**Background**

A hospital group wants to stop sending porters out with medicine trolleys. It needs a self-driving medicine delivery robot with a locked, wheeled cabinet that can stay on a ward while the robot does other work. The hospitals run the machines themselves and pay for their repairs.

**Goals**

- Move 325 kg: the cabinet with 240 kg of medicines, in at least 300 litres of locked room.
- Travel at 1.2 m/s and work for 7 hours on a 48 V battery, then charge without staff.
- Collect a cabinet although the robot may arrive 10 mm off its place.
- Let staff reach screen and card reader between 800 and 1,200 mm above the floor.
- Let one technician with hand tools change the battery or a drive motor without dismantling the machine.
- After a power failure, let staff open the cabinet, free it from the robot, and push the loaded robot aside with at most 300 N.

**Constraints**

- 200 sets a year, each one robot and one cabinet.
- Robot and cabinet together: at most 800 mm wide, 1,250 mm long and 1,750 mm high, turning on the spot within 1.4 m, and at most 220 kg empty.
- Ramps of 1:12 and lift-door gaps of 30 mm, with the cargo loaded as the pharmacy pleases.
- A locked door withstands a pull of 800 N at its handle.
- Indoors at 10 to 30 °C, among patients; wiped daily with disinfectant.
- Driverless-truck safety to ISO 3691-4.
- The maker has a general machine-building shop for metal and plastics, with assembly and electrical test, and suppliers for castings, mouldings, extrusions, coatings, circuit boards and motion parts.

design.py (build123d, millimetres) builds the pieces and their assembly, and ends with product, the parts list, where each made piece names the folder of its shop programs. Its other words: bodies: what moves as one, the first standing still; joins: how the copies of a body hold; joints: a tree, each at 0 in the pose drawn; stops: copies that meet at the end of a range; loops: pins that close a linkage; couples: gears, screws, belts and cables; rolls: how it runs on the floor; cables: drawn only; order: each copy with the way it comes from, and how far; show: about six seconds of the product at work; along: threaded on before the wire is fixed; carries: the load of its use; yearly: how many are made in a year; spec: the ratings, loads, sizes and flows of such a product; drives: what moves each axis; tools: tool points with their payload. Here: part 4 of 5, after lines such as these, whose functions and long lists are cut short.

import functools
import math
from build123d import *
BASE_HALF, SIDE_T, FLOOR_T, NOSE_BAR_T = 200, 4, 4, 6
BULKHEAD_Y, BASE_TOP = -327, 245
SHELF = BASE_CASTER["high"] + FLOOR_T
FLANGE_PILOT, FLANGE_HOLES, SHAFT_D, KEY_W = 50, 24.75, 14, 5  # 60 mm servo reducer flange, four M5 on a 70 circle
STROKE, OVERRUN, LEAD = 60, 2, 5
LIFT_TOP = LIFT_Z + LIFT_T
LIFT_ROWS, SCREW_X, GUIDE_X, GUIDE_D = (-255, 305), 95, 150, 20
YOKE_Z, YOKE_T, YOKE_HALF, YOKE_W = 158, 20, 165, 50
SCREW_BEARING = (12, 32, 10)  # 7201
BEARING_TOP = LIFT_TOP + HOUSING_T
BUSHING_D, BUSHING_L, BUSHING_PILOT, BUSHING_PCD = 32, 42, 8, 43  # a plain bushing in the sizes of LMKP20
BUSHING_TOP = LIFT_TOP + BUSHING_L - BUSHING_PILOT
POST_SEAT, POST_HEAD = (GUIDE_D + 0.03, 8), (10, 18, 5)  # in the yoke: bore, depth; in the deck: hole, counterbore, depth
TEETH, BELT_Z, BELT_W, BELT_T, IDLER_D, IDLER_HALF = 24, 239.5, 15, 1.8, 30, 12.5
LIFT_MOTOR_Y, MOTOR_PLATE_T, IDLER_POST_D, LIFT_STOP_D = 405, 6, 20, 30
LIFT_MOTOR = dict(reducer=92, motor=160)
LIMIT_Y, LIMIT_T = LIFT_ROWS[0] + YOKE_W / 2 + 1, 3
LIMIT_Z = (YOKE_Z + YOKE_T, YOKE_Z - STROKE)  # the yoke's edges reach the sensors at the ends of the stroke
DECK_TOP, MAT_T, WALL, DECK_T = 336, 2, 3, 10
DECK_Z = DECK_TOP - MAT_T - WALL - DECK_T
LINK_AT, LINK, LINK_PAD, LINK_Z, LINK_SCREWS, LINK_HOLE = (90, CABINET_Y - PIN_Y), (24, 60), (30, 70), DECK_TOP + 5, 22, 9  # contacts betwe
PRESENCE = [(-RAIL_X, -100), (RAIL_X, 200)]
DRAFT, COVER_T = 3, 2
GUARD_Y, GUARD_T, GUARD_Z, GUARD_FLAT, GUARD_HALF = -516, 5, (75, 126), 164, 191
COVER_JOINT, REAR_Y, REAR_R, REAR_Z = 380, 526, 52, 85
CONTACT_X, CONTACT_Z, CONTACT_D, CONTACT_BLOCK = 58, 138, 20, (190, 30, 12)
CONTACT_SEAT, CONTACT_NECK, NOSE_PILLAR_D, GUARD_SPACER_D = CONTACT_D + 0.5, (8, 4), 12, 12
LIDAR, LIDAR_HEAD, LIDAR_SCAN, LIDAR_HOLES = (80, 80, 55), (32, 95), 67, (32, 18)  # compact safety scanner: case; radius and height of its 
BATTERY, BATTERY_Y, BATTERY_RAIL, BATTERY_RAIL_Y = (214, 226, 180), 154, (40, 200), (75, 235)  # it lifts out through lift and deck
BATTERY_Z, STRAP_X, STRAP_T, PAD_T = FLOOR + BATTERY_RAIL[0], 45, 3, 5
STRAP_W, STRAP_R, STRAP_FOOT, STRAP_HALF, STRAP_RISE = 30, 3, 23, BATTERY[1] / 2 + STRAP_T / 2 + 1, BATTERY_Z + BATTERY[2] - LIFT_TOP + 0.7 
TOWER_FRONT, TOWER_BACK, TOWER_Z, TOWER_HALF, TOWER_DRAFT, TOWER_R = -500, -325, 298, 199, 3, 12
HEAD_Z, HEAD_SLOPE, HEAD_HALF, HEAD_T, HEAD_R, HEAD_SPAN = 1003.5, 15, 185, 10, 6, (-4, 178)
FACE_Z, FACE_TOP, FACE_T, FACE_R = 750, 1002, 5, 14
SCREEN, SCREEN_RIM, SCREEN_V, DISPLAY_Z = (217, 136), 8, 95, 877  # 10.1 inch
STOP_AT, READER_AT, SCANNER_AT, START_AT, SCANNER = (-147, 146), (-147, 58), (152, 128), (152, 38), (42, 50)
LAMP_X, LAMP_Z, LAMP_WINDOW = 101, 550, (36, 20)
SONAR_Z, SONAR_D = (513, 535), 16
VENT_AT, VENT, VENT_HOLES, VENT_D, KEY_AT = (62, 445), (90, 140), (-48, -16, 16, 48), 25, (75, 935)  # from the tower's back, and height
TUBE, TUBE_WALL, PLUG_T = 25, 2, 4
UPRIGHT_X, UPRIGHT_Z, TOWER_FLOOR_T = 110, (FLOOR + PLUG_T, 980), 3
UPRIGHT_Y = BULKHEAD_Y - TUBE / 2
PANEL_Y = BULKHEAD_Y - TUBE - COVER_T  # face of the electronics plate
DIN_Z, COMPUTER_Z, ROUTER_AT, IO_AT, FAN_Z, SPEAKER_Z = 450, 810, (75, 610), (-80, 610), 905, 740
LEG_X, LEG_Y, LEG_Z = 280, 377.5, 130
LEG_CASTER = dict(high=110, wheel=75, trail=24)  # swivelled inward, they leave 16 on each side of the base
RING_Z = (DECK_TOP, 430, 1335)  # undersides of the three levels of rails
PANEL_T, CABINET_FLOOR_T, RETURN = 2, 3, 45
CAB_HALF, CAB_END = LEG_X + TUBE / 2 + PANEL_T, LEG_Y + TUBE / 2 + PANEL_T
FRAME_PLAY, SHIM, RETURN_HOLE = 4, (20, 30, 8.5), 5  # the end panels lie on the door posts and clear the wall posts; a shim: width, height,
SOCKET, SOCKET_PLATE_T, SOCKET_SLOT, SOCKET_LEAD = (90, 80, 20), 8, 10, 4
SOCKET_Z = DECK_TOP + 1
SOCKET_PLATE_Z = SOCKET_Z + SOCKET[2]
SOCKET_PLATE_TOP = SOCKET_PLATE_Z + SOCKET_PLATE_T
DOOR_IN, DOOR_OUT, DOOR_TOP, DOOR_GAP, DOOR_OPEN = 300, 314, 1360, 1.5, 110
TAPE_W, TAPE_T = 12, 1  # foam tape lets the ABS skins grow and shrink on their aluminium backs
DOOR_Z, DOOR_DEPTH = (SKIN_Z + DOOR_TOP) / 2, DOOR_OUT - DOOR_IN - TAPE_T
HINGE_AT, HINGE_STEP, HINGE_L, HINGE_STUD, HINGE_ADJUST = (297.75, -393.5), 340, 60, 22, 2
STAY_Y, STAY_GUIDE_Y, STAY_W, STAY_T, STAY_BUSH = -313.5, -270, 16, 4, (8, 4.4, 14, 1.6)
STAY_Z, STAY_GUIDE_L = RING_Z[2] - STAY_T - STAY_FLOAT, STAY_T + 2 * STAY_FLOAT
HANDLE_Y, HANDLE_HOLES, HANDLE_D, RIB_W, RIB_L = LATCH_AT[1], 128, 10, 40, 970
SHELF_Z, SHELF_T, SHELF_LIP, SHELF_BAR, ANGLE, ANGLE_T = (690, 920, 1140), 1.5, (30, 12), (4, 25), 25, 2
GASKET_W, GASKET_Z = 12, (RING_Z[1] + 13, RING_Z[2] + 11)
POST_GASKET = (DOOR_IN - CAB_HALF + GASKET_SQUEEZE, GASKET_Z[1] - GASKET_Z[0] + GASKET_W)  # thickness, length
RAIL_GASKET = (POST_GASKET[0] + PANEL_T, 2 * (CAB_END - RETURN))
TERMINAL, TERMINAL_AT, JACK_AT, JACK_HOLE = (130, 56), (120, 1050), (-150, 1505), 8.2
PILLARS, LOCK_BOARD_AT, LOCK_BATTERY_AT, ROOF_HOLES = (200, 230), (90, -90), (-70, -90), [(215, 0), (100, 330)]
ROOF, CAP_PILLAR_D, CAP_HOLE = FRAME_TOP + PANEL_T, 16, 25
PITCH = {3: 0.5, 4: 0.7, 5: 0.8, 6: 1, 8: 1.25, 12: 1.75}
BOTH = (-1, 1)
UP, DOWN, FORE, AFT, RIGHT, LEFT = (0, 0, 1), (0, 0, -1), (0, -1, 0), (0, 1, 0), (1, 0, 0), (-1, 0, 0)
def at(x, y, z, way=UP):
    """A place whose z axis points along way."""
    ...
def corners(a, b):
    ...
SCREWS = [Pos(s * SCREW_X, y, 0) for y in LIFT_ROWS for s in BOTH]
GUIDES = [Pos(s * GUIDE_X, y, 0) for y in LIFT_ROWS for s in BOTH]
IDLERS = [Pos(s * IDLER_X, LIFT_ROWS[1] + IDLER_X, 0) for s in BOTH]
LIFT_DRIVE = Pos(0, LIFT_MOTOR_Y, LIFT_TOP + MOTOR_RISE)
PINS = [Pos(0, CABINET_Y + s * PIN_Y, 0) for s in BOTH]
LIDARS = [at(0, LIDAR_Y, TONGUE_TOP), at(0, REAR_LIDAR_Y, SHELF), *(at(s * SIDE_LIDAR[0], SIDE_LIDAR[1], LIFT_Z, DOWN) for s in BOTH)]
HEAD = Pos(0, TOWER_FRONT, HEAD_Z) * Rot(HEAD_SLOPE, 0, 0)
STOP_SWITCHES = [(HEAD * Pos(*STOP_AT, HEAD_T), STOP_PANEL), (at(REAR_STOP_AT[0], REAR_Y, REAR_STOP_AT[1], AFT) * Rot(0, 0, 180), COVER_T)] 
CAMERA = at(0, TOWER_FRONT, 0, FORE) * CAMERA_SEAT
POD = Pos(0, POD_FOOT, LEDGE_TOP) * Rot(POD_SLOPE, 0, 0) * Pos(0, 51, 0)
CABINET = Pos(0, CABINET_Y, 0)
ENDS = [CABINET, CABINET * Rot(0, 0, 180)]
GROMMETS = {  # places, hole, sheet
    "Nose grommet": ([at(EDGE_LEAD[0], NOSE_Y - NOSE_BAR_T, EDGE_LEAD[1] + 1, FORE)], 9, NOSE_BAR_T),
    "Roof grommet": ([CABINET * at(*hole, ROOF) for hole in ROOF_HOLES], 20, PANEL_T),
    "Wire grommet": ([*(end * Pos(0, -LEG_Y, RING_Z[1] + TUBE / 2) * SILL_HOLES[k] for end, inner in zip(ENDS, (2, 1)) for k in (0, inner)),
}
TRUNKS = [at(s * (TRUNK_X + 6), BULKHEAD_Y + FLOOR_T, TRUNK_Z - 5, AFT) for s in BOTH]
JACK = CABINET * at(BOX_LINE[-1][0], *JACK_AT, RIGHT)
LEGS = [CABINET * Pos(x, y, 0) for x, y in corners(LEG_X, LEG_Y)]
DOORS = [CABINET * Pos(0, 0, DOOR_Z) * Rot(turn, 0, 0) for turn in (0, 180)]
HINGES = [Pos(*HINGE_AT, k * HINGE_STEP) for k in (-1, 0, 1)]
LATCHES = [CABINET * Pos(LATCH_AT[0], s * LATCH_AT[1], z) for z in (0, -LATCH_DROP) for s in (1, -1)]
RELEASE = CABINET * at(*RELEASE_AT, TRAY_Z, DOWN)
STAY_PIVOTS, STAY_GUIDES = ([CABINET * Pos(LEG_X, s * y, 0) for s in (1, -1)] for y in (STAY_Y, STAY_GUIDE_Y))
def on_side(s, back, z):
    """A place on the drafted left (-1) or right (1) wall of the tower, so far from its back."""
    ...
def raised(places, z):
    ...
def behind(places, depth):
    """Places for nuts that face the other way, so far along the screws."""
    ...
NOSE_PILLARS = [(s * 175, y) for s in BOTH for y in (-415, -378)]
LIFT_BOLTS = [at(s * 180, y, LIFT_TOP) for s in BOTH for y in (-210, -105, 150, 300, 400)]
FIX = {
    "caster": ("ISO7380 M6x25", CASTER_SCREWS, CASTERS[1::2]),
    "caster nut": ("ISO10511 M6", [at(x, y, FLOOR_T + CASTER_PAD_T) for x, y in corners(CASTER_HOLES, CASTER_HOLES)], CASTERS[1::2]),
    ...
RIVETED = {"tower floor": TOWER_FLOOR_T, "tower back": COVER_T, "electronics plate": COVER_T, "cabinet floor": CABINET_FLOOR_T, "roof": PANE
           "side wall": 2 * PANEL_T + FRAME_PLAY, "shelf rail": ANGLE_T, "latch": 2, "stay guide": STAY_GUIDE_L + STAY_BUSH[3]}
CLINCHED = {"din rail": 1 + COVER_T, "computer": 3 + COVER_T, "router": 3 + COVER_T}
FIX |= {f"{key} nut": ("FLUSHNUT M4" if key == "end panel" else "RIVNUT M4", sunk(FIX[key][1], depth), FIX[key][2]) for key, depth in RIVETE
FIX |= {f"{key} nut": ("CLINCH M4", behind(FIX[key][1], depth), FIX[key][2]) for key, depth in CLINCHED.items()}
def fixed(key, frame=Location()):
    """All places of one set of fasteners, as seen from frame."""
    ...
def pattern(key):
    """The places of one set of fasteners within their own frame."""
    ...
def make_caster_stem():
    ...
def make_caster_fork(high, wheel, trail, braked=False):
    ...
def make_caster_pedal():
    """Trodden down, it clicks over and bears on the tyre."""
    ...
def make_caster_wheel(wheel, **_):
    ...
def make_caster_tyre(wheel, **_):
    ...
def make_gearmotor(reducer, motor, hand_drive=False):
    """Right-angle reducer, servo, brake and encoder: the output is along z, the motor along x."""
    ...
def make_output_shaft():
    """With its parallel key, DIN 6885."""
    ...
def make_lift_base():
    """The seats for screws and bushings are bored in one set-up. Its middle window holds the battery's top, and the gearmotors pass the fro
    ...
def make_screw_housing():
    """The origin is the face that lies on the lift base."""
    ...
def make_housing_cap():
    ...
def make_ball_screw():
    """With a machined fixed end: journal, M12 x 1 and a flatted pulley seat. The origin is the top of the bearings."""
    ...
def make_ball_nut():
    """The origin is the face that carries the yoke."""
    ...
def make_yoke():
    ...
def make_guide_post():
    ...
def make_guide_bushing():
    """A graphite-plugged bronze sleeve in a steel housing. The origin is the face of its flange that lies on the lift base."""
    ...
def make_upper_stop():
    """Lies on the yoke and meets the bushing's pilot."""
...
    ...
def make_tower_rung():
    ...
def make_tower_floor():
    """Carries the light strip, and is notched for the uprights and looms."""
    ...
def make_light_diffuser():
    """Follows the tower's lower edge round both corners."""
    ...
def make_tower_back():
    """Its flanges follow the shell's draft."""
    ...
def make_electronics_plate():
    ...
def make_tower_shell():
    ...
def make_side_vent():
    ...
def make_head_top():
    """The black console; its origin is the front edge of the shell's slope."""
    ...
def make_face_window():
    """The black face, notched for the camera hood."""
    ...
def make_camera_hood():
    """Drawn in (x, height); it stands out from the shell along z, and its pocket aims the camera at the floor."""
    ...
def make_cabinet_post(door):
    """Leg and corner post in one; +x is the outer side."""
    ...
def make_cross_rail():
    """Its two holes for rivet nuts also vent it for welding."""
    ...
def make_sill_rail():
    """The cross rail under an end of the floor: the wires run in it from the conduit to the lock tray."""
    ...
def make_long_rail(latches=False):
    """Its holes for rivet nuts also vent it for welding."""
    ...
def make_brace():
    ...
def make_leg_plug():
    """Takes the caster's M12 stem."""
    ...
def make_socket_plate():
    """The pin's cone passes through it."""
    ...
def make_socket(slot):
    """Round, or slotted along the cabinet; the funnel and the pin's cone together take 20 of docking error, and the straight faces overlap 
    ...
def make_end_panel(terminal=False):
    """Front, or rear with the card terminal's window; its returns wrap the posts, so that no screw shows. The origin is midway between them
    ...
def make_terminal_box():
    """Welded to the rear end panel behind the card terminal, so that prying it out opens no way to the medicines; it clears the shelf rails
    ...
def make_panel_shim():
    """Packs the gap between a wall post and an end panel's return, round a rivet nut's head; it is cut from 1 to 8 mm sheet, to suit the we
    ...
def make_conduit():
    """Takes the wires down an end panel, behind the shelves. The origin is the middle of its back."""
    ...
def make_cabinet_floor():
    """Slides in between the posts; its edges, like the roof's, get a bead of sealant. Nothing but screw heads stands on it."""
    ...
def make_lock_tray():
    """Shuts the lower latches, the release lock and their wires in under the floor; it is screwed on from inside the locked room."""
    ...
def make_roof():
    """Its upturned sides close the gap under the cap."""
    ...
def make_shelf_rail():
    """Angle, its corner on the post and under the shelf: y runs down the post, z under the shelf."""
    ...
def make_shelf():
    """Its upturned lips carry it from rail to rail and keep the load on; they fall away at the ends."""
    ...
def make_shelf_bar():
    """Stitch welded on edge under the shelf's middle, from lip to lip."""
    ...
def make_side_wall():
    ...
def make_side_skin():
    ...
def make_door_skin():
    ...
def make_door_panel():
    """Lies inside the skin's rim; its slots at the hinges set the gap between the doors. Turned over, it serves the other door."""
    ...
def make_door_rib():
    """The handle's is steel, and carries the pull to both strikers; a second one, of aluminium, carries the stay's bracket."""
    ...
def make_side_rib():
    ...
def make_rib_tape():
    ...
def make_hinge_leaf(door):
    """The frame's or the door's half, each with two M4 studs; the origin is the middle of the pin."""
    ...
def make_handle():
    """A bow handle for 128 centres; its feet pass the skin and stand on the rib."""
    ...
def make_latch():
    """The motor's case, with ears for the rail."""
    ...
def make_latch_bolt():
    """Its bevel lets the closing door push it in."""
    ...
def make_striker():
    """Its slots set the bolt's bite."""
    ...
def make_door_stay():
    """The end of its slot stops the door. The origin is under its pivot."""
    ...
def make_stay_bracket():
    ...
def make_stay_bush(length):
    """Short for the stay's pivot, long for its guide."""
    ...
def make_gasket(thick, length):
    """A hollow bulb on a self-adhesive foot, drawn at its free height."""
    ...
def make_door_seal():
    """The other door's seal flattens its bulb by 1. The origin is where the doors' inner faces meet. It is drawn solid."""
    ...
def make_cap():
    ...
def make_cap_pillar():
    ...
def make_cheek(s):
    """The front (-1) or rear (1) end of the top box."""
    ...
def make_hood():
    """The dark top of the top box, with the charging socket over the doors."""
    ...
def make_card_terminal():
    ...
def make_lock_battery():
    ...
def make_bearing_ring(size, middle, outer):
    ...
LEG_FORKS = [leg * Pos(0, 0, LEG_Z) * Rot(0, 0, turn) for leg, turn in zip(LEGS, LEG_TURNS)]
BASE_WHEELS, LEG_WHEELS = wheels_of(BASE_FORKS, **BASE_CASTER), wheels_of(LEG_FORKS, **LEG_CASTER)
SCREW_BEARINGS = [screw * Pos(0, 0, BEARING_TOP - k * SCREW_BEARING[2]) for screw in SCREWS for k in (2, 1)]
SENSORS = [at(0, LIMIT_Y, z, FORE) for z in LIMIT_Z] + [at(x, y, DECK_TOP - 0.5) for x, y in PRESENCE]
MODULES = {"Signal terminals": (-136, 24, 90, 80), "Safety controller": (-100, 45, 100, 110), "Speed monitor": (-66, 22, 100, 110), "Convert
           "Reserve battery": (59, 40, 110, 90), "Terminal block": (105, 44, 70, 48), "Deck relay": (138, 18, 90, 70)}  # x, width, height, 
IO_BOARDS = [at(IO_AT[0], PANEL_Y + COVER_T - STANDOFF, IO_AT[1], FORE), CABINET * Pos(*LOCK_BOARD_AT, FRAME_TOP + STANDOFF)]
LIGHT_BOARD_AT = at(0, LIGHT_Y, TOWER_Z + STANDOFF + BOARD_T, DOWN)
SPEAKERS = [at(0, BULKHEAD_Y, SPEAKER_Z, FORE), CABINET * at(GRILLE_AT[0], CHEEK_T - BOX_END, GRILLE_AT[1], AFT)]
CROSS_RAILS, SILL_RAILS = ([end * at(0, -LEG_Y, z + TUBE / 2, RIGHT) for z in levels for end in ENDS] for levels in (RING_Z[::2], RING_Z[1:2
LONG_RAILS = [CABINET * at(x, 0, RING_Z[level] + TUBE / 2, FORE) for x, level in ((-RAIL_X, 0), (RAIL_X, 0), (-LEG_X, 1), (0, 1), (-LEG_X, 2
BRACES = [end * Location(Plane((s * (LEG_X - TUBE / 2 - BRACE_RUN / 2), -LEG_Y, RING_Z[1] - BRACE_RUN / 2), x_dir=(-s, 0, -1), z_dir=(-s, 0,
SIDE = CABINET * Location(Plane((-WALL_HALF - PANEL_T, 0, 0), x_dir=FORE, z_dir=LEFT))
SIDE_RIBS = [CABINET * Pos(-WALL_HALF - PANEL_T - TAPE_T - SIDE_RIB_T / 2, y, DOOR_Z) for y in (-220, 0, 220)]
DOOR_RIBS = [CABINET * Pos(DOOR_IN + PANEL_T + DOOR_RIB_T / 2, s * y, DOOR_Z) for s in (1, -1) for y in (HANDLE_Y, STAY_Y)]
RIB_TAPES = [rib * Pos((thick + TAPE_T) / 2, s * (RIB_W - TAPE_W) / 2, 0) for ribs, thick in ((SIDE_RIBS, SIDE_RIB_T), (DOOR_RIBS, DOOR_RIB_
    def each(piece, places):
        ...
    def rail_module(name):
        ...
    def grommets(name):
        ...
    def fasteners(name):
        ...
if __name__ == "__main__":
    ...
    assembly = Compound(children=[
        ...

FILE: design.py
        Pos(0, BATTERY_Y, BATTERY_Z) * make_battery(),  # Battery-1
        *each(make_battery_strap(), FIX["strap"][2]),  # Battery strap
        *each(make_battery_pad(), raised(FIX["strap"][2], STRAP_RISE - PAD_T)),  # Battery pad
        *grommets("Nose grommet"),  # Nose grommet
        *grommets("Roof grommet"),  # Roof grommet
        *grommets("Wire grommet"),  # Wire grommet
        *each(make_edge_trim(), TRUNKS),  # Edge trim
        *each(make_lidar(), LIDARS),  # Lidar
        make_lift_base(),  # Lift base-1
        *each(make_screw_housing(), raised(SCREWS, LIFT_TOP)),  # Screw housing
        *each(make_housing_cap(), raised(SCREWS, BEARING_TOP)),  # Housing cap
        *each(make_bearing_ring(SCREW_BEARING, 21.6, False), SCREW_BEARINGS),  # Screw bearing inner ring
        *each(make_bearing_ring(SCREW_BEARING, 21.6, True), SCREW_BEARINGS),  # Screw bearing outer ring
        *each(make_ball_screw(), raised(SCREWS, BEARING_TOP)),  # Ball screw
        *each(make_ball_nut(), raised(SCREWS, YOKE_Z)),  # Ball nut
        *each(make_yoke(), [Pos(0, y, YOKE_Z) for y in LIFT_ROWS]),  # Yoke
        *each(make_guide_post(), raised(GUIDES, YOKE_Z + YOKE_T - POST_SEAT[1])),  # Guide post
        *each(make_guide_bushing(), raised(GUIDES, LIFT_TOP)),  # Guide bushing
        *each(make_upper_stop(), raised(GUIDES, YOKE_Z + YOKE_T)),  # Upper stop
        *each(make_lower_stop(), [guide * at(0, 0, DECK_Z, DOWN) for guide in GUIDES]),  # Lower stop
        *each(make_pulley(10), raised(SCREWS, BELT_Z)),  # Screw pulley
        Pos(0, LIFT_MOTOR_Y, BELT_Z) * Rot(0, 0, 180) * make_pulley(SHAFT_D, True),  # Motor pulley-1
        Pos(0, 0, BELT_Z) * make_belt(),  # Belt-1
        *each(make_idler_post(), raised(IDLERS, LIFT_TOP)),  # Idler post
        *each(make_idler_sleeve(), raised(IDLERS, BELT_Z)),  # Idler sleeve
        *each(make_idler_roller(), raised(IDLERS, BELT_Z)),  # Idler roller
        LIFT_DRIVE * make_motor_plate(),  # Motor plate-1
        *each(make_motor_spacer(), behind(fixed("motor plate"), MOTOR_PLATE_T)),  # Motor spacer
        LIFT_DRIVE * make_gearmotor(**LIFT_MOTOR, hand_drive=True),  # Lift gearmotor-1
        LIFT_DRIVE * make_output_shaft(),  # Lift output shaft-1
        make_limit_bracket(),  # Limit bracket-1
        *each(make_proximity_sensor(), SENSORS),  # Proximity sensor
        make_deck_plate(),  # Deck plate-1
        make_deck_cover(),  # Deck cover-1
        make_deck_mat(),  # Deck mat-1
        make_deck_skirt(),  # Deck skirt-1

        *each(make_locating_pin(), raised(PINS, DECK_Z + DECK_T)),  # Locating pin
        Pos(*LINK_AT, DECK_Z + DECK_T) * make_deck_contact(),  # Deck contact-1
        make_front_skirt(),  # Front skirt-1
        make_nose(),  # Nose-1
        POD * make_camera_bezel(),  # Camera bezel-1
        POD * make_pod_camera(),  # Pod camera-1
        *each(make_nose_pillar(), [Pos(x, y, SHELF) for x, y in NOSE_PILLARS]),  # Nose pillar
        make_neck_cover(),  # Neck cover-1
        make_guard_bar(),  # Guard bar-1
        *each(make_guard_spacer(), behind(fixed("guard"), GUARD_T)),  # Guard spacer
        make_safety_edge(),  # Safety edge-1
        *each(make_side_cover(), [Pos(-BASE_HALF - COVER_T, 0, 0), Pos(BASE_HALF, 0, 0)]),  # Side cover
        make_rear_cover(),  # Rear cover-1
        make_safety_bumper(),  # Safety bumper-1
        at(0, REAR_Y, CONTACT_Z, AFT) * make_contact_block(),  # Contact block-1
        *each(make_charging_contact(), behind(fixed("contact"), CONTACT_NECK[1])),  # Charging contact
        *each(make_tower_upright(), [Pos(s * UPRIGHT_X, UPRIGHT_Y, 0) for s in BOTH]),  # Tower upright
        *each(make_tower_foot(), behind(fixed("tower foot"), FLOOR_T)),  # Tower foot
        *each(make_tower_rung(), [at(0, UPRIGHT_Y, z, RIGHT) for z in (TOWER_Z + TOWER_FLOOR_T + TUBE / 2, UPRIGHT_Z[1] - TUBE / 2)]),  # Tower rung
        make_tower_floor(),  # Tower floor-1
        make_light_diffuser(),  # Light diffuser-1
        LIGHT_BOARD_AT * make_light_board(),  # Light board-1
        make_tower_back(),  # Tower back-1
        make_electronics_plate(),  # Electronics plate-1
        at(0, PANEL_Y, DIN_Z, FORE) * make_din_rail(),  # DIN rail-1
        rail_module("Signal terminals"),  # Signal terminals-1
        rail_module("Safety controller"),  # Safety controller-1
        rail_module("Speed monitor"),  # Speed monitor-1
        rail_module("Converter 12 V"),  # Converter 12 V-1
        rail_module("Converter 24 V"),  # Converter 24 V-1
        rail_module("Reserve battery"),  # Reserve battery-1
        rail_module("Terminal block"),  # Terminal block-1
        rail_module("Deck relay"),  # Deck relay-1
        at(0, PANEL_Y, COMPUTER_Z, FORE) * make_computer(),  # Computer-1
        at(ROUTER_AT[0], PANEL_Y, ROUTER_AT[1], FORE) * make_router(),  # Router-1
        *each(make_io_board(), IO_BOARDS),  # IO board
        at(0, BULKHEAD_Y, FAN_Z, FORE) * make_fan(),  # Fan-1
        *each(make_speaker(), SPEAKERS),  # Speaker
        make_tower_shell(),  # Tower shell-1
        *each(make_side_vent(), [on_side(s, *VENT_AT) for s in BOTH]),  # Side vent
        HEAD * make_head_top(),  # Head top-1
        make_face_window(),  # Face window-1
        at(0, TOWER_FRONT, 0, FORE) * make_camera_hood(),  # Camera hood-1
        CAMERA * make_head_camera(),  # Head camera-1
        HEAD * Pos(0, SCREEN_V, 0) * make_screen(HEAD_T),  # Touchscreen-1
        at(0, TOWER_FRONT, DISPLAY_Z, FORE) * make_screen(FACE_T),  # Face display-1
        *each(make_stop_base(), [place for place, _ in STOP_SWITCHES]),  # Stop switch
        *each(make_stop_button(), [place for place, _ in STOP_SWITCHES]),  # Stop button
        *each(make_panel_nut(22), [behind([place], panel)[0] for place, panel in STOP_SWITCHES]),  # Stop switch nut
        *each(make_stop_contacts(), [place for place, _ in STOP_SWITCHES]),  # Stop contacts
        HEAD * Pos(*START_AT, HEAD_T) * make_panel_switch(),  # Reset button-1
        HEAD * Pos(*READER_AT, HEAD_T) * make_card_reader(),  # Card reader-1
        on_side(-1, *KEY_AT) * make_panel_switch(True),  # Key switch-1
        on_side(1, *KEY_AT) * make_panel_switch(),  # Brake release button-1
        *each(make_panel_nut(19), [HEAD * at(*START_AT, 0, DOWN), HEAD * at(*READER_AT, 0, DOWN), *behind([on_side(s, *KEY_AT) for s in BOTH], WALL), *behind([RELEASE], PANEL_T)]),  # Panel nut
        HEAD * Pos(*SCANNER_AT, 0) * make_code_scanner(),  # Code scanner-1
        *each(make_spot_lamp(), [at(s * LAMP_X, TOWER_FRONT + WALL, LAMP_Z, FORE) for s in BOTH]),  # Spot lamp
        at(0, TOWER_FRONT + WALL, sum(SONAR_Z) / 2, FORE) * make_sonar(),  # Sonar-1
        *each(make_cabinet_post(False), [leg * Rot(0, 0, 180) for leg in LEGS[:2]]),  # Wall post
        *each(make_cabinet_post(True), LEGS[2:]),  # Door post
        *each(make_cross_rail(), CROSS_RAILS),  # Cross rail
        *each(make_sill_rail(), SILL_RAILS),  # Sill rail
        *each(make_long_rail(), LONG_RAILS),  # Long rail
        *each(make_long_rail(True), [CABINET * at(LEG_X, 0, RING_Z[level] + TUBE / 2, FORE) for level in (2, 1)]),  # Latch rail
        *each(make_brace(), BRACES),  # Brace
        *each(make_leg_plug(), raised(LEGS, LEG_Z)),  # Leg plug
        *each(make_socket_plate(), raised(PINS, SOCKET_PLATE_TOP)),  # Socket plate
        PINS[0] * Pos(0, 0, SOCKET_Z) * make_socket(0),  # Round socket-1
        PINS[1] * Pos(0, 0, SOCKET_Z) * make_socket(SOCKET_SLOT),  # Slotted socket-1
        Pos(*LINK_AT, SOCKET_PLATE_Z) * make_cabinet_contact(),  # Cabinet contact-1
        *each(make_caster_stem(), raised(LEGS, LEG_Z)),  # Leg caster stem
        *each(make_caster_fork(**LEG_CASTER, braked=True), LEG_FORKS),  # Leg caster fork
        *each(make_caster_pedal(), LEG_FORKS),  # Leg caster pedal
        *each(make_caster_wheel(**LEG_CASTER), LEG_WHEELS),  # Leg caster wheel
        *each(make_caster_tyre(**LEG_CASTER), LEG_WHEELS),  # Leg caster tyre
        Pos(-FRAME_PLAY / 2, 0, 0) * ENDS[0] * make_end_panel(),  # Front end panel-1
        Pos(-FRAME_PLAY / 2, 0, 0) * ENDS[1] * make_end_panel(True),  # Rear end panel-1
        CABINET * make_terminal_box(),  # Terminal box-1
        *each(make_panel_shim(), [place * Rot(0, 0, 180) for place in fixed("side wall nut")]),  # Panel shim
        *each(make_conduit(), [end * Pos(0, PANEL_T - CAB_END, 0) for end in ENDS]),  # Conduit
        CABINET * make_cabinet_floor(),  # Cabinet floor-1
        CABINET * make_roof(),  # Roof-1
        *each(make_shelf_rail(), [end * at(0, TUBE / 2 - LEG_Y, z, AFT) for z in SHELF_Z for end in ENDS]),  # Shelf rail
        *each(make_shelf(), [CABINET * Pos(0, 0, z) for z in SHELF_Z]),  # Shelf
        *each(make_shelf_bar(), [CABINET * Pos(0, 0, z) for z in SHELF_Z]),  # Shelf bar
        CABINET * make_side_wall(),  # Side wall-1
        SIDE * make_side_skin(),  # Side skin-1
        *each(make_side_rib(), SIDE_RIBS),  # Side rib
        *each(make_door_panel(), DOORS),  # Door panel
        *each(make_door_skin(), [door * at(DOOR_IN + TAPE_T, 0, 0, RIGHT) for door in DOORS]),  # Door skin
        *each(make_door_rib(), DOOR_RIBS[::2]),  # Handle rib
        *each(make_door_rib(), DOOR_RIBS[1::2]),  # Stay rib
        *each(make_rib_tape(), RIB_TAPES),  # Rib tape
        *each(make_hinge_leaf(False), [door * hinge for door in DOORS for hinge in HINGES]),  # Hinge frame leaf
        *each(make_hinge_leaf(True), [door * hinge for door in DOORS for hinge in HINGES]),  # Hinge door leaf
        *each(make_handle(), [door * at(DOOR_OUT - WALL - TAPE_T, HANDLE_Y, 0, RIGHT) for door in DOORS]),  # Handle
        *each(make_striker(), LATCHES),  # Striker
        *each(make_stay_bracket(), STAY_PIVOTS),  # Stay bracket
        *each(make_door_stay(), [pivot * Pos(0, 0, STAY_Z) * Rot(0, 0, turn) for pivot, turn in zip(STAY_PIVOTS, (0, 180))]),  # Door stay
        *each(make_stay_bush(STAY_BUSH[1]), behind(fixed("stay pivot"), 0)),  # Stay bush
        *each(make_stay_bush(STAY_GUIDE_L), behind(fixed("stay guide"), 0)),  # Stay guide bush
        *each(make_latch(), LATCHES),  # Latch
        *each(make_latch_bolt(), LATCHES),  # Latch bolt
        CABINET * make_lock_tray(),  # Lock tray-1
        RELEASE * make_release_lock(),  # Release lock-1
        *each(make_gasket(*POST_GASKET), [CABINET * at(CAB_HALF, s * (CAB_END - RETURN + GASKET_W / 2), sum(GASKET_Z) / 2, RIGHT) for s in BOTH]),  # Post gasket
        *each(make_gasket(*RAIL_GASKET), [CABINET * at(CAB_HALF - PANEL_T, 0, z, RIGHT) * Rot(0, 0, 90) for z in GASKET_Z]),  # Rail gasket
        *each(make_door_seal(), [door * Pos(DOOR_IN, 0, s * (sum(GASKET_Z) / 2 - DOOR_Z)) for door, s in zip(DOORS, (1, -1))]),  # Door seal
        CABINET * make_cap(),  # Cap-1
        *each(make_cap_pillar(), [CABINET * Pos(x, y, ROOF) for x, y in corners(*PILLARS)]),  # Cap pillar
        CABINET * make_cheek(-1),  # Front cheek-1
        CABINET * make_cheek(1),  # Rear cheek-1
        CABINET * make_hood(),  # Hood-1
        CABINET * at(TERMINAL_AT[0], CAB_END, TERMINAL_AT[1], AFT) * make_card_terminal(),  # Card terminal-1
        CABINET * Pos(*LOCK_BATTERY_AT, ROOF) * make_lock_battery(),  # Lock battery-1
        JACK * make_jack(),  # Charging socket-1
        *fasteners("CLINCH M4"),  # Clinch nut M4
        *fasteners("CLINCH M6"),  # Clinch nut M6
        *fasteners("ISO10511 M3"),  # Lock nut M3
        *fasteners("ISO10511 M4"),  # Lock nut M4
        *fasteners("ISO10511 M6"),  # Lock nut M6
        *fasteners("ISO10511 M8"),  # Lock nut M8
        *fasteners("ISO4026 M4x6"),  # Set screw M4x6
        *fasteners("ISO4026 M6x8"),  # Set screw M6x8
        *fasteners("ISO4035 M8x1"),  # Thin nut M8x1
        *fasteners("ISO4035 M12x1"),  # Thin nut M12x1
        *fasteners("ISO4762 M5x12"),  # Cap screw M5x12
        *fasteners("ISO4762 M5x16"),  # Cap screw M5x16
        *fasteners("ISO4762 M5x20"),  # Cap screw M5x20
        *fasteners("ISO4762 M5x40"),  # Cap screw M5x40
        *fasteners("ISO4762 M6x16"),  # Cap screw M6x16
        *fasteners("ISO4762 M6x20"),  # Cap screw M6x20
        *fasteners("ISO4762 M8x16"),  # Cap screw M8x16
        *fasteners("ISO4762 M8x20"),  # Cap screw M8x20
        *fasteners("ISO4762 M8x25"),  # Cap screw M8x25
        *fasteners("ISO7380 M3x6"),  # Button screw M3x6
        *fasteners("ISO7380 M3x8"),  # Button screw M3x8
        *fasteners("ISO7380 M3x14"),  # Button screw M3x14
        *fasteners("ISO7380 M3x16"),  # Button screw M3x16
        *fasteners("ISO7380 M4x6"),  # Button screw M4x6
        *fasteners("ISO7380 M4x8"),  # Button screw M4x8
        *fasteners("ISO7380 M4x10"),  # Button screw M4x10
        *fasteners("ISO7380 M4x12"),  # Button screw M4x12
        *fasteners("ISO7380 M4x16"),  # Button screw M4x16
        *fasteners("ISO7380 M4x20"),  # Button screw M4x20
        *fasteners("ISO7380 M5x10"),  # Button screw M5x10
        *fasteners("ISO7380 M5x12"),  # Button screw M5x12
        *fasteners("ISO7380 M5x20"),  # Button screw M5x20
        *fasteners("ISO7380 M6x10"),  # Button screw M6x10
        *fasteners("ISO7380 M6x25"),  # Button screw M6x25
        *fasteners("ISO7380 M8x20"),  # Button screw M8x20
        *fasteners("ISO7380 M8x50"),  # Button screw M8x50
        *fasteners("RIVNUT M4"),  # Rivet nut M4
        *fasteners("FLUSHNUT M4"),  # Flush rivet nut M4
        *fasteners("RN M12x1"),  # Screw lock nut M12x1
        *fasteners("STANDOFF M3x8"),  # Standoff M3x8
    ])

WHITE, BLACK, DARK = "#e9e7e3", "#131316", "#3a3c40"
STEEL, SHEET, PLATE, STAINLESS = "mild steel S235", "aluminium 5052-H32", "aluminium 6061-T6", "stainless steel 304"
MADE = {
    ("structural steel S355", f"{BLACK} paint"): ["Chassis floor", "Tower upright", "Rocker plate"],
    ("structural steel S355", "zinc steel"): ["Handle rib"],
    (STEEL, f"{BLACK} paint"): ["Left chassis side", "Right chassis side", "Bulkhead", "Nose bar", "Nose gusset", "Caster pad", "Pivot boss", "Battery rail", "Tower rung", "Tower foot"],
    (STEEL, f"{WHITE} paint"): ["Guard bar", "Wall post", "Door post", "Cross rail", "Sill rail", "Long rail", "Latch rail", "Brace", "Leg plug", "Socket plate"],
    (STEEL, "zinc steel"): ["Bearing cap", "Housing cap", "Motor plate", "Limit bracket", "Battery strap", "Electronics plate", "Striker", "Stay bracket", "Pivot tube"],
    ("hardened shaft steel", "steel"): ["Pivot shaft", "Guide post"],
    ("steel C45", "blackened steel"): ["Hub"],
    (STAINLESS, "stainless steel"): ["Shelf", "Shelf bar", "Door stay"],
    ("brass C360", "brass"): ["Stay bush", "Stay guide bush"],
    ("stainless steel 303", "stainless steel"): ["Locating pin"],
    ("copper", "nickel"): ["Charging contact"],
    (PLATE, "aluminium"): ["Left rocker", "Right rocker", "Rim", "Lift base", "Screw housing", "Yoke", "Idler post", "Motor spacer", "Deck plate", "Nose pillar", "Guard spacer", "Cap pillar", "Stay rib"],
    ("aluminium 6063-T6", "aluminium"): ["Shelf rail"],
    (SHEET, f"{BLACK} paint"): ["Deck skirt", "Side cover", "Rear cover", "Side vent", "Lock tray"],
    (SHEET, "aluminium"): ["Panel shim"],
    (SHEET, f"{WHITE} paint"): ["Neck cover", "Tower floor", "Tower back", "Front end panel", "Rear end panel", "Terminal box", "Cabinet floor", "Roof", "Side wall", "Door panel"],
    (SHEET, f"{DARK} paint"): ["Hood"],
    ("ABS", f"{WHITE} plastic"): ["Deck cover", "Nose", "Camera bezel", "Tower shell", "Side skin", "Side rib", "Door skin", "Cap"],
    ("ABS", "#c9ccd3 plastic"): ["Front cheek", "Rear cheek"],
    ("ABS", f"{BLACK} plastic"): ["Front skirt", "Head top"],
    ("ABS", "#26272b plastic"): ["Camera hood"],
    ("acrylic", "#08080a plastic"): ["Face window"],
    ("acrylic", "#1428f5 plastic"): ["Light diffuser"],
    ("acetal (POM)", "black plastic"): ["Upper stop", "Lower stop", "Contact block", "Round socket", "Slotted socket"],
    ("rubber NBR", "black rubber"): ["Bump stop"],
    ("rubber NBR", "grey rubber"): ["Deck mat"],
    ("foam", "black foam"): ["Battery pad"],
    ("FR4", "green plastic"): ["IO board", "Light board"],
}


def thread(male, d, start, end, pitch=None):
    return {"male": male, "d": d, "pitch": pitch or PITCH[d], "from": list(start), "to": list(end)}


def taps(spots, d, z0, z1):
    return [thread(False, d, (x, y, z0), (x, y, z1)) for x, y in spots]


def unit(name, finish, grams, material="steel", threads=()):
    return {"bought": name, "finish": finish, "grams": grams, "material": material, **({"threads": list(threads)} if threads else {})}


def leaf_studs(x0, x1):
    y = -LEG_Y - HINGE_AT[1]
    return [thread(True, 4, (x0, y, s * HINGE_STUD), (x1, y, s * HINGE_STUD)) for s in BOTH]


DRIVE_UNIT = "servo gearmotor 48 V 400 W 3000 rpm, right-angle planetary reducer 20:1, 24 V brake, two-channel safety encoder"
LIFT_UNIT = "servo gearmotor 48 V 200 W 3000 rpm, right-angle planetary reducer 10:1, 24 V brake, encoder, hand drive that lifts the brake"
PLATE_CASTER, STEM_CASTER = "plate caster 75 mm, 150 kg, sealed", "stem caster 75 mm M12, 150 kg, sealed, with foot brake"
BALL_SCREW, ANGULAR, IDLER = "ball screw 1605 with flanged nut and wipers", "angular-contact ball bearing 7201 B 2RS", "smooth idler pulley 30 x 18 on ball bearings"
STOP, HINGE, LATCH = "emergency stop head 22 mm, turn to release", "stainless butt hinge 60 mm with four M4 studs", "motor latch 12 V 10 W, draws its sprung bolt with 50 N, with door contact and release wire"
HUB_UNIT = "double-row angular-contact ball bearing 3205 2RS"
GASKET = "self-adhesive hollow silicone bulb seal, 40 Shore A, 0.7 wall"
FLANGE_TAPS = taps(corners(FLANGE_HOLES, FLANGE_HOLES), 5, 0, -10)
BOUGHT = {
    "Base caster plate": unit(PLATE_CASTER, "zinc steel", 240), "Base caster fork": unit(PLATE_CASTER, "zinc steel", 180),
    "Base caster wheel": unit(PLATE_CASTER, "grey plastic", 90, "PA6"), "Base caster tyre": unit(PLATE_CASTER, "#2e1c1c plastic", 70, "PA6"),
    "Leg caster stem": unit(STEM_CASTER, "zinc steel", 120, threads=[thread(True, 12, (0, 0, 0), (0, 0, 20))]), "Leg caster fork": unit(STEM_CASTER, "zinc steel", 190),
    "Leg caster wheel": unit(STEM_CASTER, "dark grey plastic", 90, "PA6"), "Leg caster tyre": unit(STEM_CASTER, "#3a1e1e plastic", 75, "PA6"),
    "Leg caster pedal": unit(STEM_CASTER, "black plastic", 10, "PA6"),
    "Pivot bush": unit("PTFE-lined wrapped flanged bush 20 x 23 x 21.5", "bronze", 20, "bronze"),
    "Drive gearmotor": unit(DRIVE_UNIT, "black paint", 3300, "aluminium", FLANGE_TAPS), "Drive output shaft": unit(DRIVE_UNIT, "steel", 90),
    "Lift gearmotor": unit(LIFT_UNIT, "black paint", 2700, "aluminium", FLANGE_TAPS), "Lift output shaft": unit(LIFT_UNIT, "steel", 90),
    "Pivot shim": unit("pack of shim rings DIN 988, 20 x 28, 0 to 4 thick", "steel", 5),
    "Circlip": unit("retaining ring DIN 471, 25 x 1.2", "blackened steel", 2, "spring steel") | {"flexible": True},
    "Hub bearing inner ring": unit(HUB_UNIT, "steel", 70), "Hub bearing outer ring": unit(HUB_UNIT, "steel", 110),
    "Tyre": unit("polyurethane tyre 160 x 36 on a 130 steel band", "#2e1c1c plastic", 420),
    "Servo drive": unit("servo drive 48 V 15 A (45 A peak), CAN, safe torque off, quick-stop input, brake output", "dark grey paint", 380, "aluminium"),
    "Contactor": unit("two-pole DC contactor 48 V 100 A, 24 V coil", "black plastic", 190, "PA6"), "Main fuse": unit("fuse block 58 V with a pull-out 40 A main fuse, a 15 A tap and a negative stud", "black plastic", 60, "PA6"),
    "Drive fuses": unit("fuse block 58 V with pull-out fuses of 20, 20 and 10 A and a negative bar", "black plastic", 60, "PA6"),
    "Precharge unit": unit("precharge relay 48 V with a 47 ohm resistor, 24 V coil", "black plastic", 70, "PA6"),
    "Battery": unit("LiFePO4 battery 48 V 30 Ah with BMS protection, thermistor and isolator input", "#27508f paint", 17000),
    "Lidar": unit("safety laser scanner 24 V 6 W, IEC 61496 type 3, 270 degrees, two stop outputs, Ethernet", "#1a1f3a plastic", 800, "PC", taps(corners(*LIDAR_HOLES), 4, 0, 8)),
    "Screw bearing inner ring": unit(ANGULAR, "steel", 16), "Screw bearing outer ring": unit(ANGULAR, "steel", 21),
    "Ball screw": unit(BALL_SCREW, "steel", 225, threads=[thread(True, 12, (0, 0, 0), (0, 0, 12), 1)]), "Ball nut": unit(BALL_SCREW, "steel", 180),
    "Guide bushing": unit("flanged oil-free guide bushing with pilot, 20 x 32 x 42, graphite-plugged bronze in steel", "steel", 220),
    "Screw pulley": unit("timing pulley HTD 5M, 24 teeth, 15 wide, bore 10", "aluminium", 55, "aluminium", [thread(False, 4, (5, 0, 13), (12, 0, 13))]),
    "Motor pulley": unit("timing pulley HTD 5M, 24 teeth, 15 wide, bore 14 keyed", "aluminium", 52, "aluminium", [thread(False, 4, (7, 0, 13), (14, 0, 13))]),
    "Belt": unit("timing belt HTD 1790-5M-15", "black rubber", 110, "rubber"),
    "Idler sleeve": unit(IDLER, "steel", 15), "Idler roller": unit(IDLER, "aluminium", 45, "aluminium"),
    "Proximity sensor": unit("inductive proximity sensor M12 24 V, 4 mm on all metals", "nickel", 20, "brass", [thread(True, 12, (0, 0, -0.5), (0, 0, -26), 1)]),
    "Pod camera": unit("depth camera module USB 5 V 2 W", "black plastic", 35, "PC"), "Head camera": unit("wide depth camera module USB 5 V 3 W", "black plastic", 45, "PC"),
    "Safety edge": unit("safety edge 324 x 22 x 20, two channels 24 V, self-adhesive", "black rubber", 100, "rubber"),
    "Safety bumper": unit("safety bumper 400 x 27 x 40, two channels 24 V, self-adhesive", "black rubber", 180, "foam"),
    "Conduit": unit("self-adhesive cable trunking 20 x 20", "white plastic", 120, "PVC"),
    "Rib tape": unit("double-sided acrylic foam tape 12 x 1", "grey foam", 9, "foam"),
    "DIN rail": unit("top-hat rail 35 x 7.5 x 300", "zinc steel", 100),
    "Signal terminals": unit("signal terminal blocks 24 V with four RJ45 sockets, rail clip", "grey plastic", 120, "PA6"),
    "Reserve battery": unit("reserve battery 24 V 1.2 Ah with charger, BMS protection, fuse and thermistor, rail clip", "#27508f plastic", 480, "ABS"),
    "Deck contact": unit("docking contact, six spring pins, 24 V 3 A", "black plastic", 25, "PA6", taps(lugs_of("deck contact"), 3, 0, 6.5)),
    "Cabinet contact": unit("docking contact, six pads, 24 V 3 A", "black plastic", 40, "PA6", taps(lugs_of("cabinet contact"), 3, 0, -8)),
    "Safety controller": unit("safety controller 24 V 5 W, rail clip", "yellow plastic", 300, "PC"),
    "Speed monitor": unit("safe speed and standstill monitor 24 V 3 W for two encoders, rail clip", "yellow plastic", 150, "PC"),
    "Deck relay": unit("three-pole relay 24 V with a 2 A electronic fuse, rail clip", "grey plastic", 80, "PA6"),
    "Converter 12 V": unit("DC-DC converter 48 V to 12 V 120 W, rail clip", "aluminium", 510, "aluminium"),
    "Converter 24 V": unit("DC-DC converter 48 V to 24 V 240 W, rail clip", "aluminium", 760, "aluminium"),
    "Terminal block": unit("fused terminal blocks 48 V 10 A, rail clip", "grey plastic", 110, "PA6"),
    "Computer": unit("fanless navigation computer 24 V 35 W with gyroscope, three CAN buses and audio amplifier", "dark grey paint", 1400, "aluminium"),
    "Router": unit("Wi-Fi and 4G router 12 V 6 W with a five-port Ethernet switch and two aerials", "black paint", 280, "aluminium"),
    "Fan": unit("fan 80 x 20 with finger guard, 12 V 2 W", "black plastic", 70, "PBT-GF30", taps(corners(35.75, 35.75), 4, 0, 20)),
    "Speaker": unit("oval speaker 8 ohm 5 W", "black paint", 140),
    "Touchscreen": unit("touchscreen 10.1 inch 12 V 6 W, bonding tape on its rim", "#8dbdf0 plastic", 480, "PC"),
    "Face display": unit("LCD 10.1 inch 12 V 5 W, bonding tape on its rim", "#1c1c26 plastic", 400, "PC"),
    "Stop switch": unit(STOP, "#e3d36a plastic", 45, "PA6", [thread(True, 22, (0, 0, -COVER_T), (0, 0, -16), 1)]), "Stop button": unit(STOP, "#c8282a plastic", 12, "PA6"),
    "Stop switch nut": unit("panel nut M22 x 1", "black plastic", 3, "PA6", [thread(False, 22, (0, 0, 0), (0, 0, 4), 1)]),
    "Stop contacts": unit("clip-on contact block, two NC contacts 24 V 3 A", "grey plastic", 30, "PA6"),
    "Reset button": unit("push button 19 mm 24 V 2 A", "#4a4c52 paint", 22, threads=[thread(True, 19, (0, 0, 0), (0, 0, -20), 1)]),
    "Key switch": unit("key switch 19 mm double-D, 48 V 2 A", "#4a4c52 paint", 35, threads=[thread(True, 19, (0, 0, 0), (0, 0, -20), 1)]),
    "Brake release button": unit("push button 19 mm 24 V 2 A", "#4a4c52 paint", 22, threads=[thread(True, 19, (0, 0, 0), (0, 0, -20), 1)]),
    "Release lock": unit("key lock 19 mm double-D, with a drum for four release wires", "nickel", 70, "brass", [thread(True, 19, (0, 0, 0), (0, 0, -20), 1)]),
    "Card reader": unit("panel RFID reader USB 5 V 0.5 W", "#3d3d44 plastic", 25, "PC", [thread(True, 19, (0, 0, 0), (0, 0, -20), 1)]),
    "Panel nut": unit("panel nut M19 x 1", "nickel", 6, "brass", [thread(False, 19, (0, 0, 0), (0, 0, 4), 1)]),
    "Code scanner": unit("code scanner module USB 5 V 1 W", "#f4f4f4 plastic", 50, "PC"),
    "Spot lamp": unit("blue LED floor spot lamp 12 V 2 W", "#a9a49c plastic", 45, "PC"), "Sonar": unit("ultrasonic range sensor 12 V 0.3 W", "#cfccc6 plastic", 20, "ABS"),
    "Hinge frame leaf": unit(HINGE, "stainless steel", 52, "stainless steel", leaf_studs(-3.25, -13.25)),
    "Hinge door leaf": unit(HINGE, "stainless steel", 28, "stainless steel", leaf_studs(2.25, 10.25)),
    "Handle": unit("bow handle 128 mm centres", "aluminium", 37, "aluminium", taps([(0, s * HANDLE_HOLES / 2) for s in BOTH], 4, 0, 12)),
    "Latch": unit(LATCH, "zinc steel", 130), "Latch bolt": unit(LATCH, "steel", 15),
    "Card terminal": unit("card and keypad terminal 12 V 2 W, CAN, with audio amplifier", "black plastic", 180, "PC"),
    "Lock battery": unit("LiFePO4 battery 12 V 6 Ah with 24 V charger input, BMS protection, fuse and thermistor", "#27508f plastic", 800, "ABS"),
    "Charging socket": {"bought": "JACK 5.5x2.1"},
    "Door seal": unit("self-adhesive hollow EPDM P-seal, 7 mm bulb", "black rubber", 30, "rubber"), "Edge trim": unit("rubber edge trim for 4 mm sheet", "black rubber", 3, "rubber"),
    **{name: unit(GASKET, "black rubber", 20, "silicone") | {"tube": thick - 0.5} for name, (thick, _) in (("Post gasket", POST_GASKET), ("Rail gasket", RAIL_GASKET))},
    **{name: unit(f"blind rivet nut M4, {head}", "zinc steel", 1, threads=[thread(False, 4, (0, 0, -TUBE_WALL), (0, 0, -8))])
       for name, head in (("Rivet nut M4", "small head, grip 0.5 to 2.5"), ("Flush rivet nut M4", "countersunk head, grip 1.5 to 3.5"))},
    "Screw lock nut M12x1": unit("lock nut RN12, M12 x 1 with locking screw", "blackened steel", 14, threads=[thread(False, 12, (0, 0, 0), (0, 0, 8), 1)]),
}
KINDS = {"ISO4762": "Cap screw", "ISO7380": "Button screw", "ISO4026": "Set screw", "ISO4035": "Thin nut", "ISO10511": "Lock nut", "CLINCH": "Clinch nut", "STANDOFF": "Standoff",
         "RIVNUT": "Rivet nut", "FLUSHNUT": "Flush rivet nut", "RN": "Screw lock nut"}


def title(standard):
    kind, size = standard.split()
    return f"{KINDS[kind]} {size}"


PIECES = {name: {"folder": name.lower().replace(" ", "_"), "material": material, "finish": finish} for (material, finish), names in MADE.items() for name in names}
PIECES |= {title(standard): {"bought": standard} for standard, _, _ in FIX.values()} | BOUGHT
PIECES |= {name: {"bought": f"cable grommet for a {hole} hole in {sheet} mm sheet", "finish": "black rubber", "material": "rubber"} for name, (_, hole, sheet) in GROMMETS.items()}
PIECES["Deck plate"]["threads"] = [thread(False, 12, (x, y, DECK_Z), (x, y, DECK_Z + DECK_T), 1) for x, y in PRESENCE]
PIECES["Limit bracket"]["threads"] = [thread(False, 12, (0, LIMIT_Y + 8, z), (0, LIMIT_Y + 8 + LIMIT_T, z), 1) for z in LIMIT_Z]


def some(piece, *numbers):
    return [f"{piece}-{k}" for k in numbers]


def every(piece, count):
    return some(piece, *range(1, count + 1))


def one(*pieces, k=1):
    return [f"{piece}-{k}" for piece in pieces]


def fastened(key, frame=None):
    """The copies of one set of fasteners with their places; with frame, only those in that frame."""
    keys, size = list(FIX), len(pattern(key))
    first = sum(len(fixed(other)) for other in keys[:keys.index(key)] if FIX[other][0] == FIX[key][0])
    copies = [(f"{title(FIX[key][0])}-{first + k + 1}", place) for k, place in enumerate(fixed(key))]
    return copies if frame is None else copies[frame * size:(frame + 1) * size]


def names(*keys, frame=None):
    return [name for key in keys for name, _ in fastened(key, frame)]


def spot(place, x=0, y=0, z=0):
    return [round(v, 3) for v in (place * Pos(x, y, z)).position]


def way_of(place):
    return [round(v, 5) + 0.0 for v in Plane(place).z_dir]


def put(copies, way=None, travel=0):
    return {"put": [copies] if isinstance(copies, str) else copies, **({"from": list(way), "travel": travel} if way else {})}


def drive(*keys, frame=None):
    """Steps that bring sets of fasteners in along their own axes."""
    steps = []
    for key in keys:
        ways, size = {}, FIX[key][0].split()[1]
        for name, place in fastened(key, frame):
            ways.setdefault(tuple(way_of(place)), []).append(name)
        travel = max(int(size.partition("x")[2] or 0) + 2, 12)
        steps += [put(copies, way, 200 if key == "tower" else 40 if key == "screw nut" else 30 if key.endswith("nut") else travel) for way, copies in ways.items()]
    return steps

def inside(copies, drop=0):
    """A step that brings pieces in through the cabinet's open side, and then up by drop."""
    return put(copies) | {"path": [[0, 0, -drop], [-650, 0, 0]][not drop:]}


def group(name, steps, way, travel):
    return [{"group": name, "steps": steps}, put("@" + name, way, travel)]


def back(way):
    return [-v for v in way]


SIDES, FOUR = ("left", "right"), range(1, 5)
CORNER_NAMES = ("front left", "rear left", "front right", "rear right")
DOOR_NAMES = ("front door", "rear door")
HEAD_WAY, POD_WAY = way_of(HEAD), way_of(POD)


def pair(piece, k):
    return some(piece, 2 * k - 1, 2 * k)


def hinges(k, leaf):
    return some(f"Hinge {leaf} leaf", 3 * k - 2, 3 * k - 1, 3 * k)


def tapes(kind, *ribs):
    """The two strips along the edges of each of these side or door ribs."""
    return [strip for k in ribs for strip in pair("Rib tape", k + (len(SIDE_RIBS) if kind == "Door" else 0))]


def end_rails(k):
    """The three rails across the cabinet's front (1) or rear (2), from below."""
    return [f"Cross rail-{k}", f"Sill rail-{k}", f"Cross rail-{k + 2}"]


def bolts_of(door):
    return [f"{door} {level} bolt" for level in ("upper", "lower")]


def bearing(kind, k):
    return one(f"{kind} bearing inner ring", f"{kind} bearing outer ring", k=k)


def caster(kind, top, k):
    return one(*(f"{kind} caster {part}" for part in (top, "fork", "wheel", "tyre")), k=k)


CABINET_FRAME = every("Wall post", 2) + every("Door post", 2) + every("Cross rail", 4) + every("Sill rail", 2) + every("Long rail", 5) + every("Latch rail", 2) + every("Brace", 4) + every("Leg plug", 4) + every("Socket plate", 2)
TOWER_NUTS, CABINET_NUTS = ([f"{key} nut" for key in keys] for keys in (list(RIVETED)[:3], list(RIVETED)[3:]))
BODIES = {
    "frame": ["Chassis floor-1"],
    "deck": one("Deck plate", "Deck cover", "Deck mat", "Deck skirt", "Deck contact") + every("Locating pin", 2) + every("Yoke", 2) + some("Proximity sensor", 3, 4)
    + [copy for k in FOUR for copy in one("Ball nut", "Guide post", "Upper stop", "Lower stop", k=k)] + names("ball nut", "guide foot", "guide head", "presence nut", "pin", "deck contact", "deck skirt", "deck cover"),
    "lift motor": one("Lift output shaft", "Motor pulley") + names("motor pulley"),
    "cabinet": CABINET_FRAME + one("Round socket", "Slotted socket", "Cabinet floor", "Roof", "Side wall", "Side skin", "Cap", "Front cheek", "Rear cheek", "Hood", "Card terminal", "Lock battery", "Charging socket", "Front end panel", "Rear end panel", "Terminal box")
    + one("Cabinet contact", "Lock tray", "Release lock") + one("IO board", "Speaker", k=2) + ["Panel nut-5"] + every("Stay guide bush", 2) + tapes("Side", 1, 2, 3)
    + [copy for piece, count in (("Leg caster stem", 4), ("Panel shim", 6), ("Conduit", 2), ("Wire grommet", 6), ("Roof grommet", 2), ("Shelf rail", 6), ("Shelf", 3), ("Shelf bar", 3), ("Side rib", 3), ("Hinge frame leaf", 6), ("Latch", 4), ("Post gasket", 2), ("Rail gasket", 2), ("Cap pillar", 4)) for copy in every(piece, count)]
    + names("socket", "cabinet contact", "cabinet floor", "roof", "end panel", "side wall", "shelf rail", "hinge post", "stay guide", "latch", "lock tray", "lock tray nut", "cap", "cap pillar", "cheek", "hood", "hood nut", "cabinet speaker", "lock board", "lock standoff", "lock battery", "lock battery nut", "jack nut", *CABINET_NUTS),
}
JOINTS = [
    {"name": "lift", "type": "slide", "on": "frame", "moves": "deck", "at": spot(GUIDES[0], z=BUSHING_TOP - BUSHING_L / 2), "axis": UP, "range": [-STROKE - OVERRUN, OVERRUN]},
    {"name": "lift motor", "type": "hinge", "on": "frame", "moves": "lift motor", "at": spot(LIFT_DRIVE), "axis": UP},
    # The cabinet only lies on the deck, and stands on its own casters once the deck has sunk 20: a slide that comes out
    {"name": "cabinet", "type": "slide", "on": "deck", "moves": "cabinet", "at": spot(PINS[0], z=DECK_TOP + 12), "axis": UP, "range": [0, 200], "comes_out": True},
]
STOPS = [{"joint": "lift", "at": OVERRUN, "between": one("Upper stop", "Guide bushing")}, {"joint": "lift", "at": -STROKE - OVERRUN, "between": one("Lower stop", "Guide bushing")}]
COUPLES = [{"follows": "lift motor", "drive": "screw 1", "between": one("Motor pulley", "Screw pulley"), "belt": "Belt-1"}]
# Wheels: 1.27 N m x 20 x 0.9. Lift: 0.64 N m x 10 x 0.9 on a 5 mm lead gives 6.5 kN; the drive limits it.
MOTORS = [{"joint": "lift", "by": one("Lift gearmotor", "Lift output shaft"), "rated": 4500, "peak": 6000, "speed": 12, "brake": True}]
JOINS = [[a, b, "weld"] for a, b in (  # MIG fillet welds
    *(("Chassis floor-1", copy) for copy in one("Left chassis side", "Right chassis side", "Bulkhead", "Nose bar") + every("Battery rail", 2) + every("Caster pad", 2)), ("Bulkhead-1", "Left chassis side-1"), ("Bulkhead-1", "Right chassis side-1"),
    *((copy, f"{side.title()} chassis side-1") for k, side in enumerate(SIDES, 1) for copy in one("Pivot boss", "Nose gusset", "Caster pad", k=k)), *((gusset, "Nose bar-1") for gusset in every("Nose gusset", 2)),
    *((upright, rung) for upright in every("Tower upright", 2) for rung in every("Tower rung", 2)), *zip(every("Tower foot", 2), every("Tower upright", 2)),
    *((f"{kind} post-{k}", rail) for kind in ("Wall", "Door") for k in (1, 2) for rail in end_rails(k)),
    *((f"Long rail-{rail}", end_rails(k)[level]) for rail, level in ((1, 0), (2, 0), (4, 1)) for k in (1, 2)),
    *((rail, f"{kind} post-{k}") for rail, kind in (("Long rail-3", "Wall"), ("Long rail-5", "Wall"), ("Latch rail-2", "Door"), ("Latch rail-1", "Door")) for k in (1, 2)),
    *zip(every("Brace", 4), ("Wall post-1", "Door post-1", "Door post-2", "Wall post-2")), *zip(every("Brace", 4), some("Sill rail", 1, 1, 2, 2)),
    *zip(every("Leg plug", 4), CABINET_FRAME), *((plate, rail) for plate in every("Socket plate", 2) for rail in every("Long rail", 2)))]
JOINS += [[a, b, "glue"] for a, b in (  # solvent cement between plastics, tape on glass, sensors and seals, retaining compound under the tyres
    *zip(every("Tyre", 2), every("Rim", 2)), *zip(every("Door seal", 2), every("Door panel", 2)), one("Deck mat", "Deck cover"), one("Nose", "Front skirt"), one("Camera bezel", "Nose"), one("Pod camera", "Camera bezel"), one("Safety edge", "Guard bar"), one("Safety bumper", "Rear cover"),
    *(("Tower shell-1", copy) for copy in one("Head top", "Face window", "Camera hood", "Sonar") + every("Side vent", 2) + every("Spot lamp", 2)),
    one("Head camera", "Camera hood"), one("Touchscreen", "Head top"), one("Code scanner", "Head top"), one("Face display", "Face window"),
    *((rib, "Side skin-1") for rib in every("Side rib", 3)), *((rib, f"Door panel-{k}") for k in (1, 2) for rib in one("Handle rib", "Stay rib", k=k)),  # epoxy from metal to metal
    *((strip, other) for n in (1, 2, 3) for strip in tapes("Side", n) for other in (f"Side rib-{n}", "Side wall-1")),
    *((strip, other) for k in (1, 2) for n, rib in zip((2 * k - 1, 2 * k), one("Handle rib", "Stay rib", k=k)) for strip in tapes("Door", n) for other in (rib, f"Door skin-{k}")),
    *((f"{piece}-{k}", f"{end} end panel-1") for piece in ("Post gasket", "Conduit") for k, end in enumerate(("Front", "Rear"), 1)), ("Rail gasket-1", "Latch rail-2"), ("Rail gasket-2", "Latch rail-1"),
    one("Hood", "Front cheek"), one("Hood", "Rear cheek"),  # a 6 mm bead of elastic polyurethane inside each dry seam lets the ABS move on the aluminium; it is left off
    one("Card terminal", "Rear end panel"), *zip(every("Battery pad", 2), every("Battery strap", 2)), *((pad, "Chassis floor-1") for pad in every("Bump stop", 4)))]
JOINS += [[copy, sheet, "press"] for key, sheet in (("shell nut", "Tower back-1"), ("light standoff", "Tower floor-1"), ("io standoff", "Electronics plate-1"), ("hood nut", "Hood-1"), ("lock standoff", "Roof-1"), ("lock battery nut", "Roof-1"), ("lock tray nut", "Lock tray-1"),
                                                    *((f"{key} nut", "Electronics plate-1") for key in CLINCHED)) for copy in names(key)]
RIVETED_TUBES = {  # the tubes that each set of rivet nuts is shared among, in its order
    "tower floor": one("Tower rung"), "tower back": every("Tower upright", 2), "electronics plate": every("Tower upright", 2), "cabinet floor": ["Long rail-3", "Latch rail-2"], "roof": some("Cross rail", 3, 4),
    "end panel": every("Door post", 2), "side wall": every("Wall post", 2), "shelf rail": ["Wall post-1", "Door post-1", "Door post-2", "Wall post-2"], "latch": every("Latch rail", 2), "stay guide": one("Latch rail")}
JOINS += [[copy, tubes[k * len(tubes) // len(fixed(key))], "crimp"] for key, tubes in RIVETED_TUBES.items() for k, copy in enumerate(names(f"{key} nut"))]
JOINS += [[copy, f"{'Left' if k < len(LIFT_BOLTS) / 2 else 'Right'} chassis side-1", "press"] for k, copy in enumerate(names("lift base nut"))]
JOINS += [[copy, "DIN rail-1", "clamp"] for copy in one(*MODULES)]
JOINS += [[*one("Stop contacts", "Stop switch", k=k), "clamp"] for k in (1, 2)]
JOINS += [[*one("Shelf", "Shelf bar", k=k), "weld"] for k in (1, 2, 3)] + [[*one("Terminal box", "Rear end panel"), "weld"]]  # TIG
JOINS += [[f"Shelf-{k}", rail, "rests"] for k in (1, 2, 3) for rail in pair("Shelf rail", k)]
LOOPS, ROCKER_STEPS, MOTOR_STEPS, WHEEL_STEPS, DOOR_STEPS, SKIN_STEPS, SCREW_STEPS = [], [], [], [], [], [], []
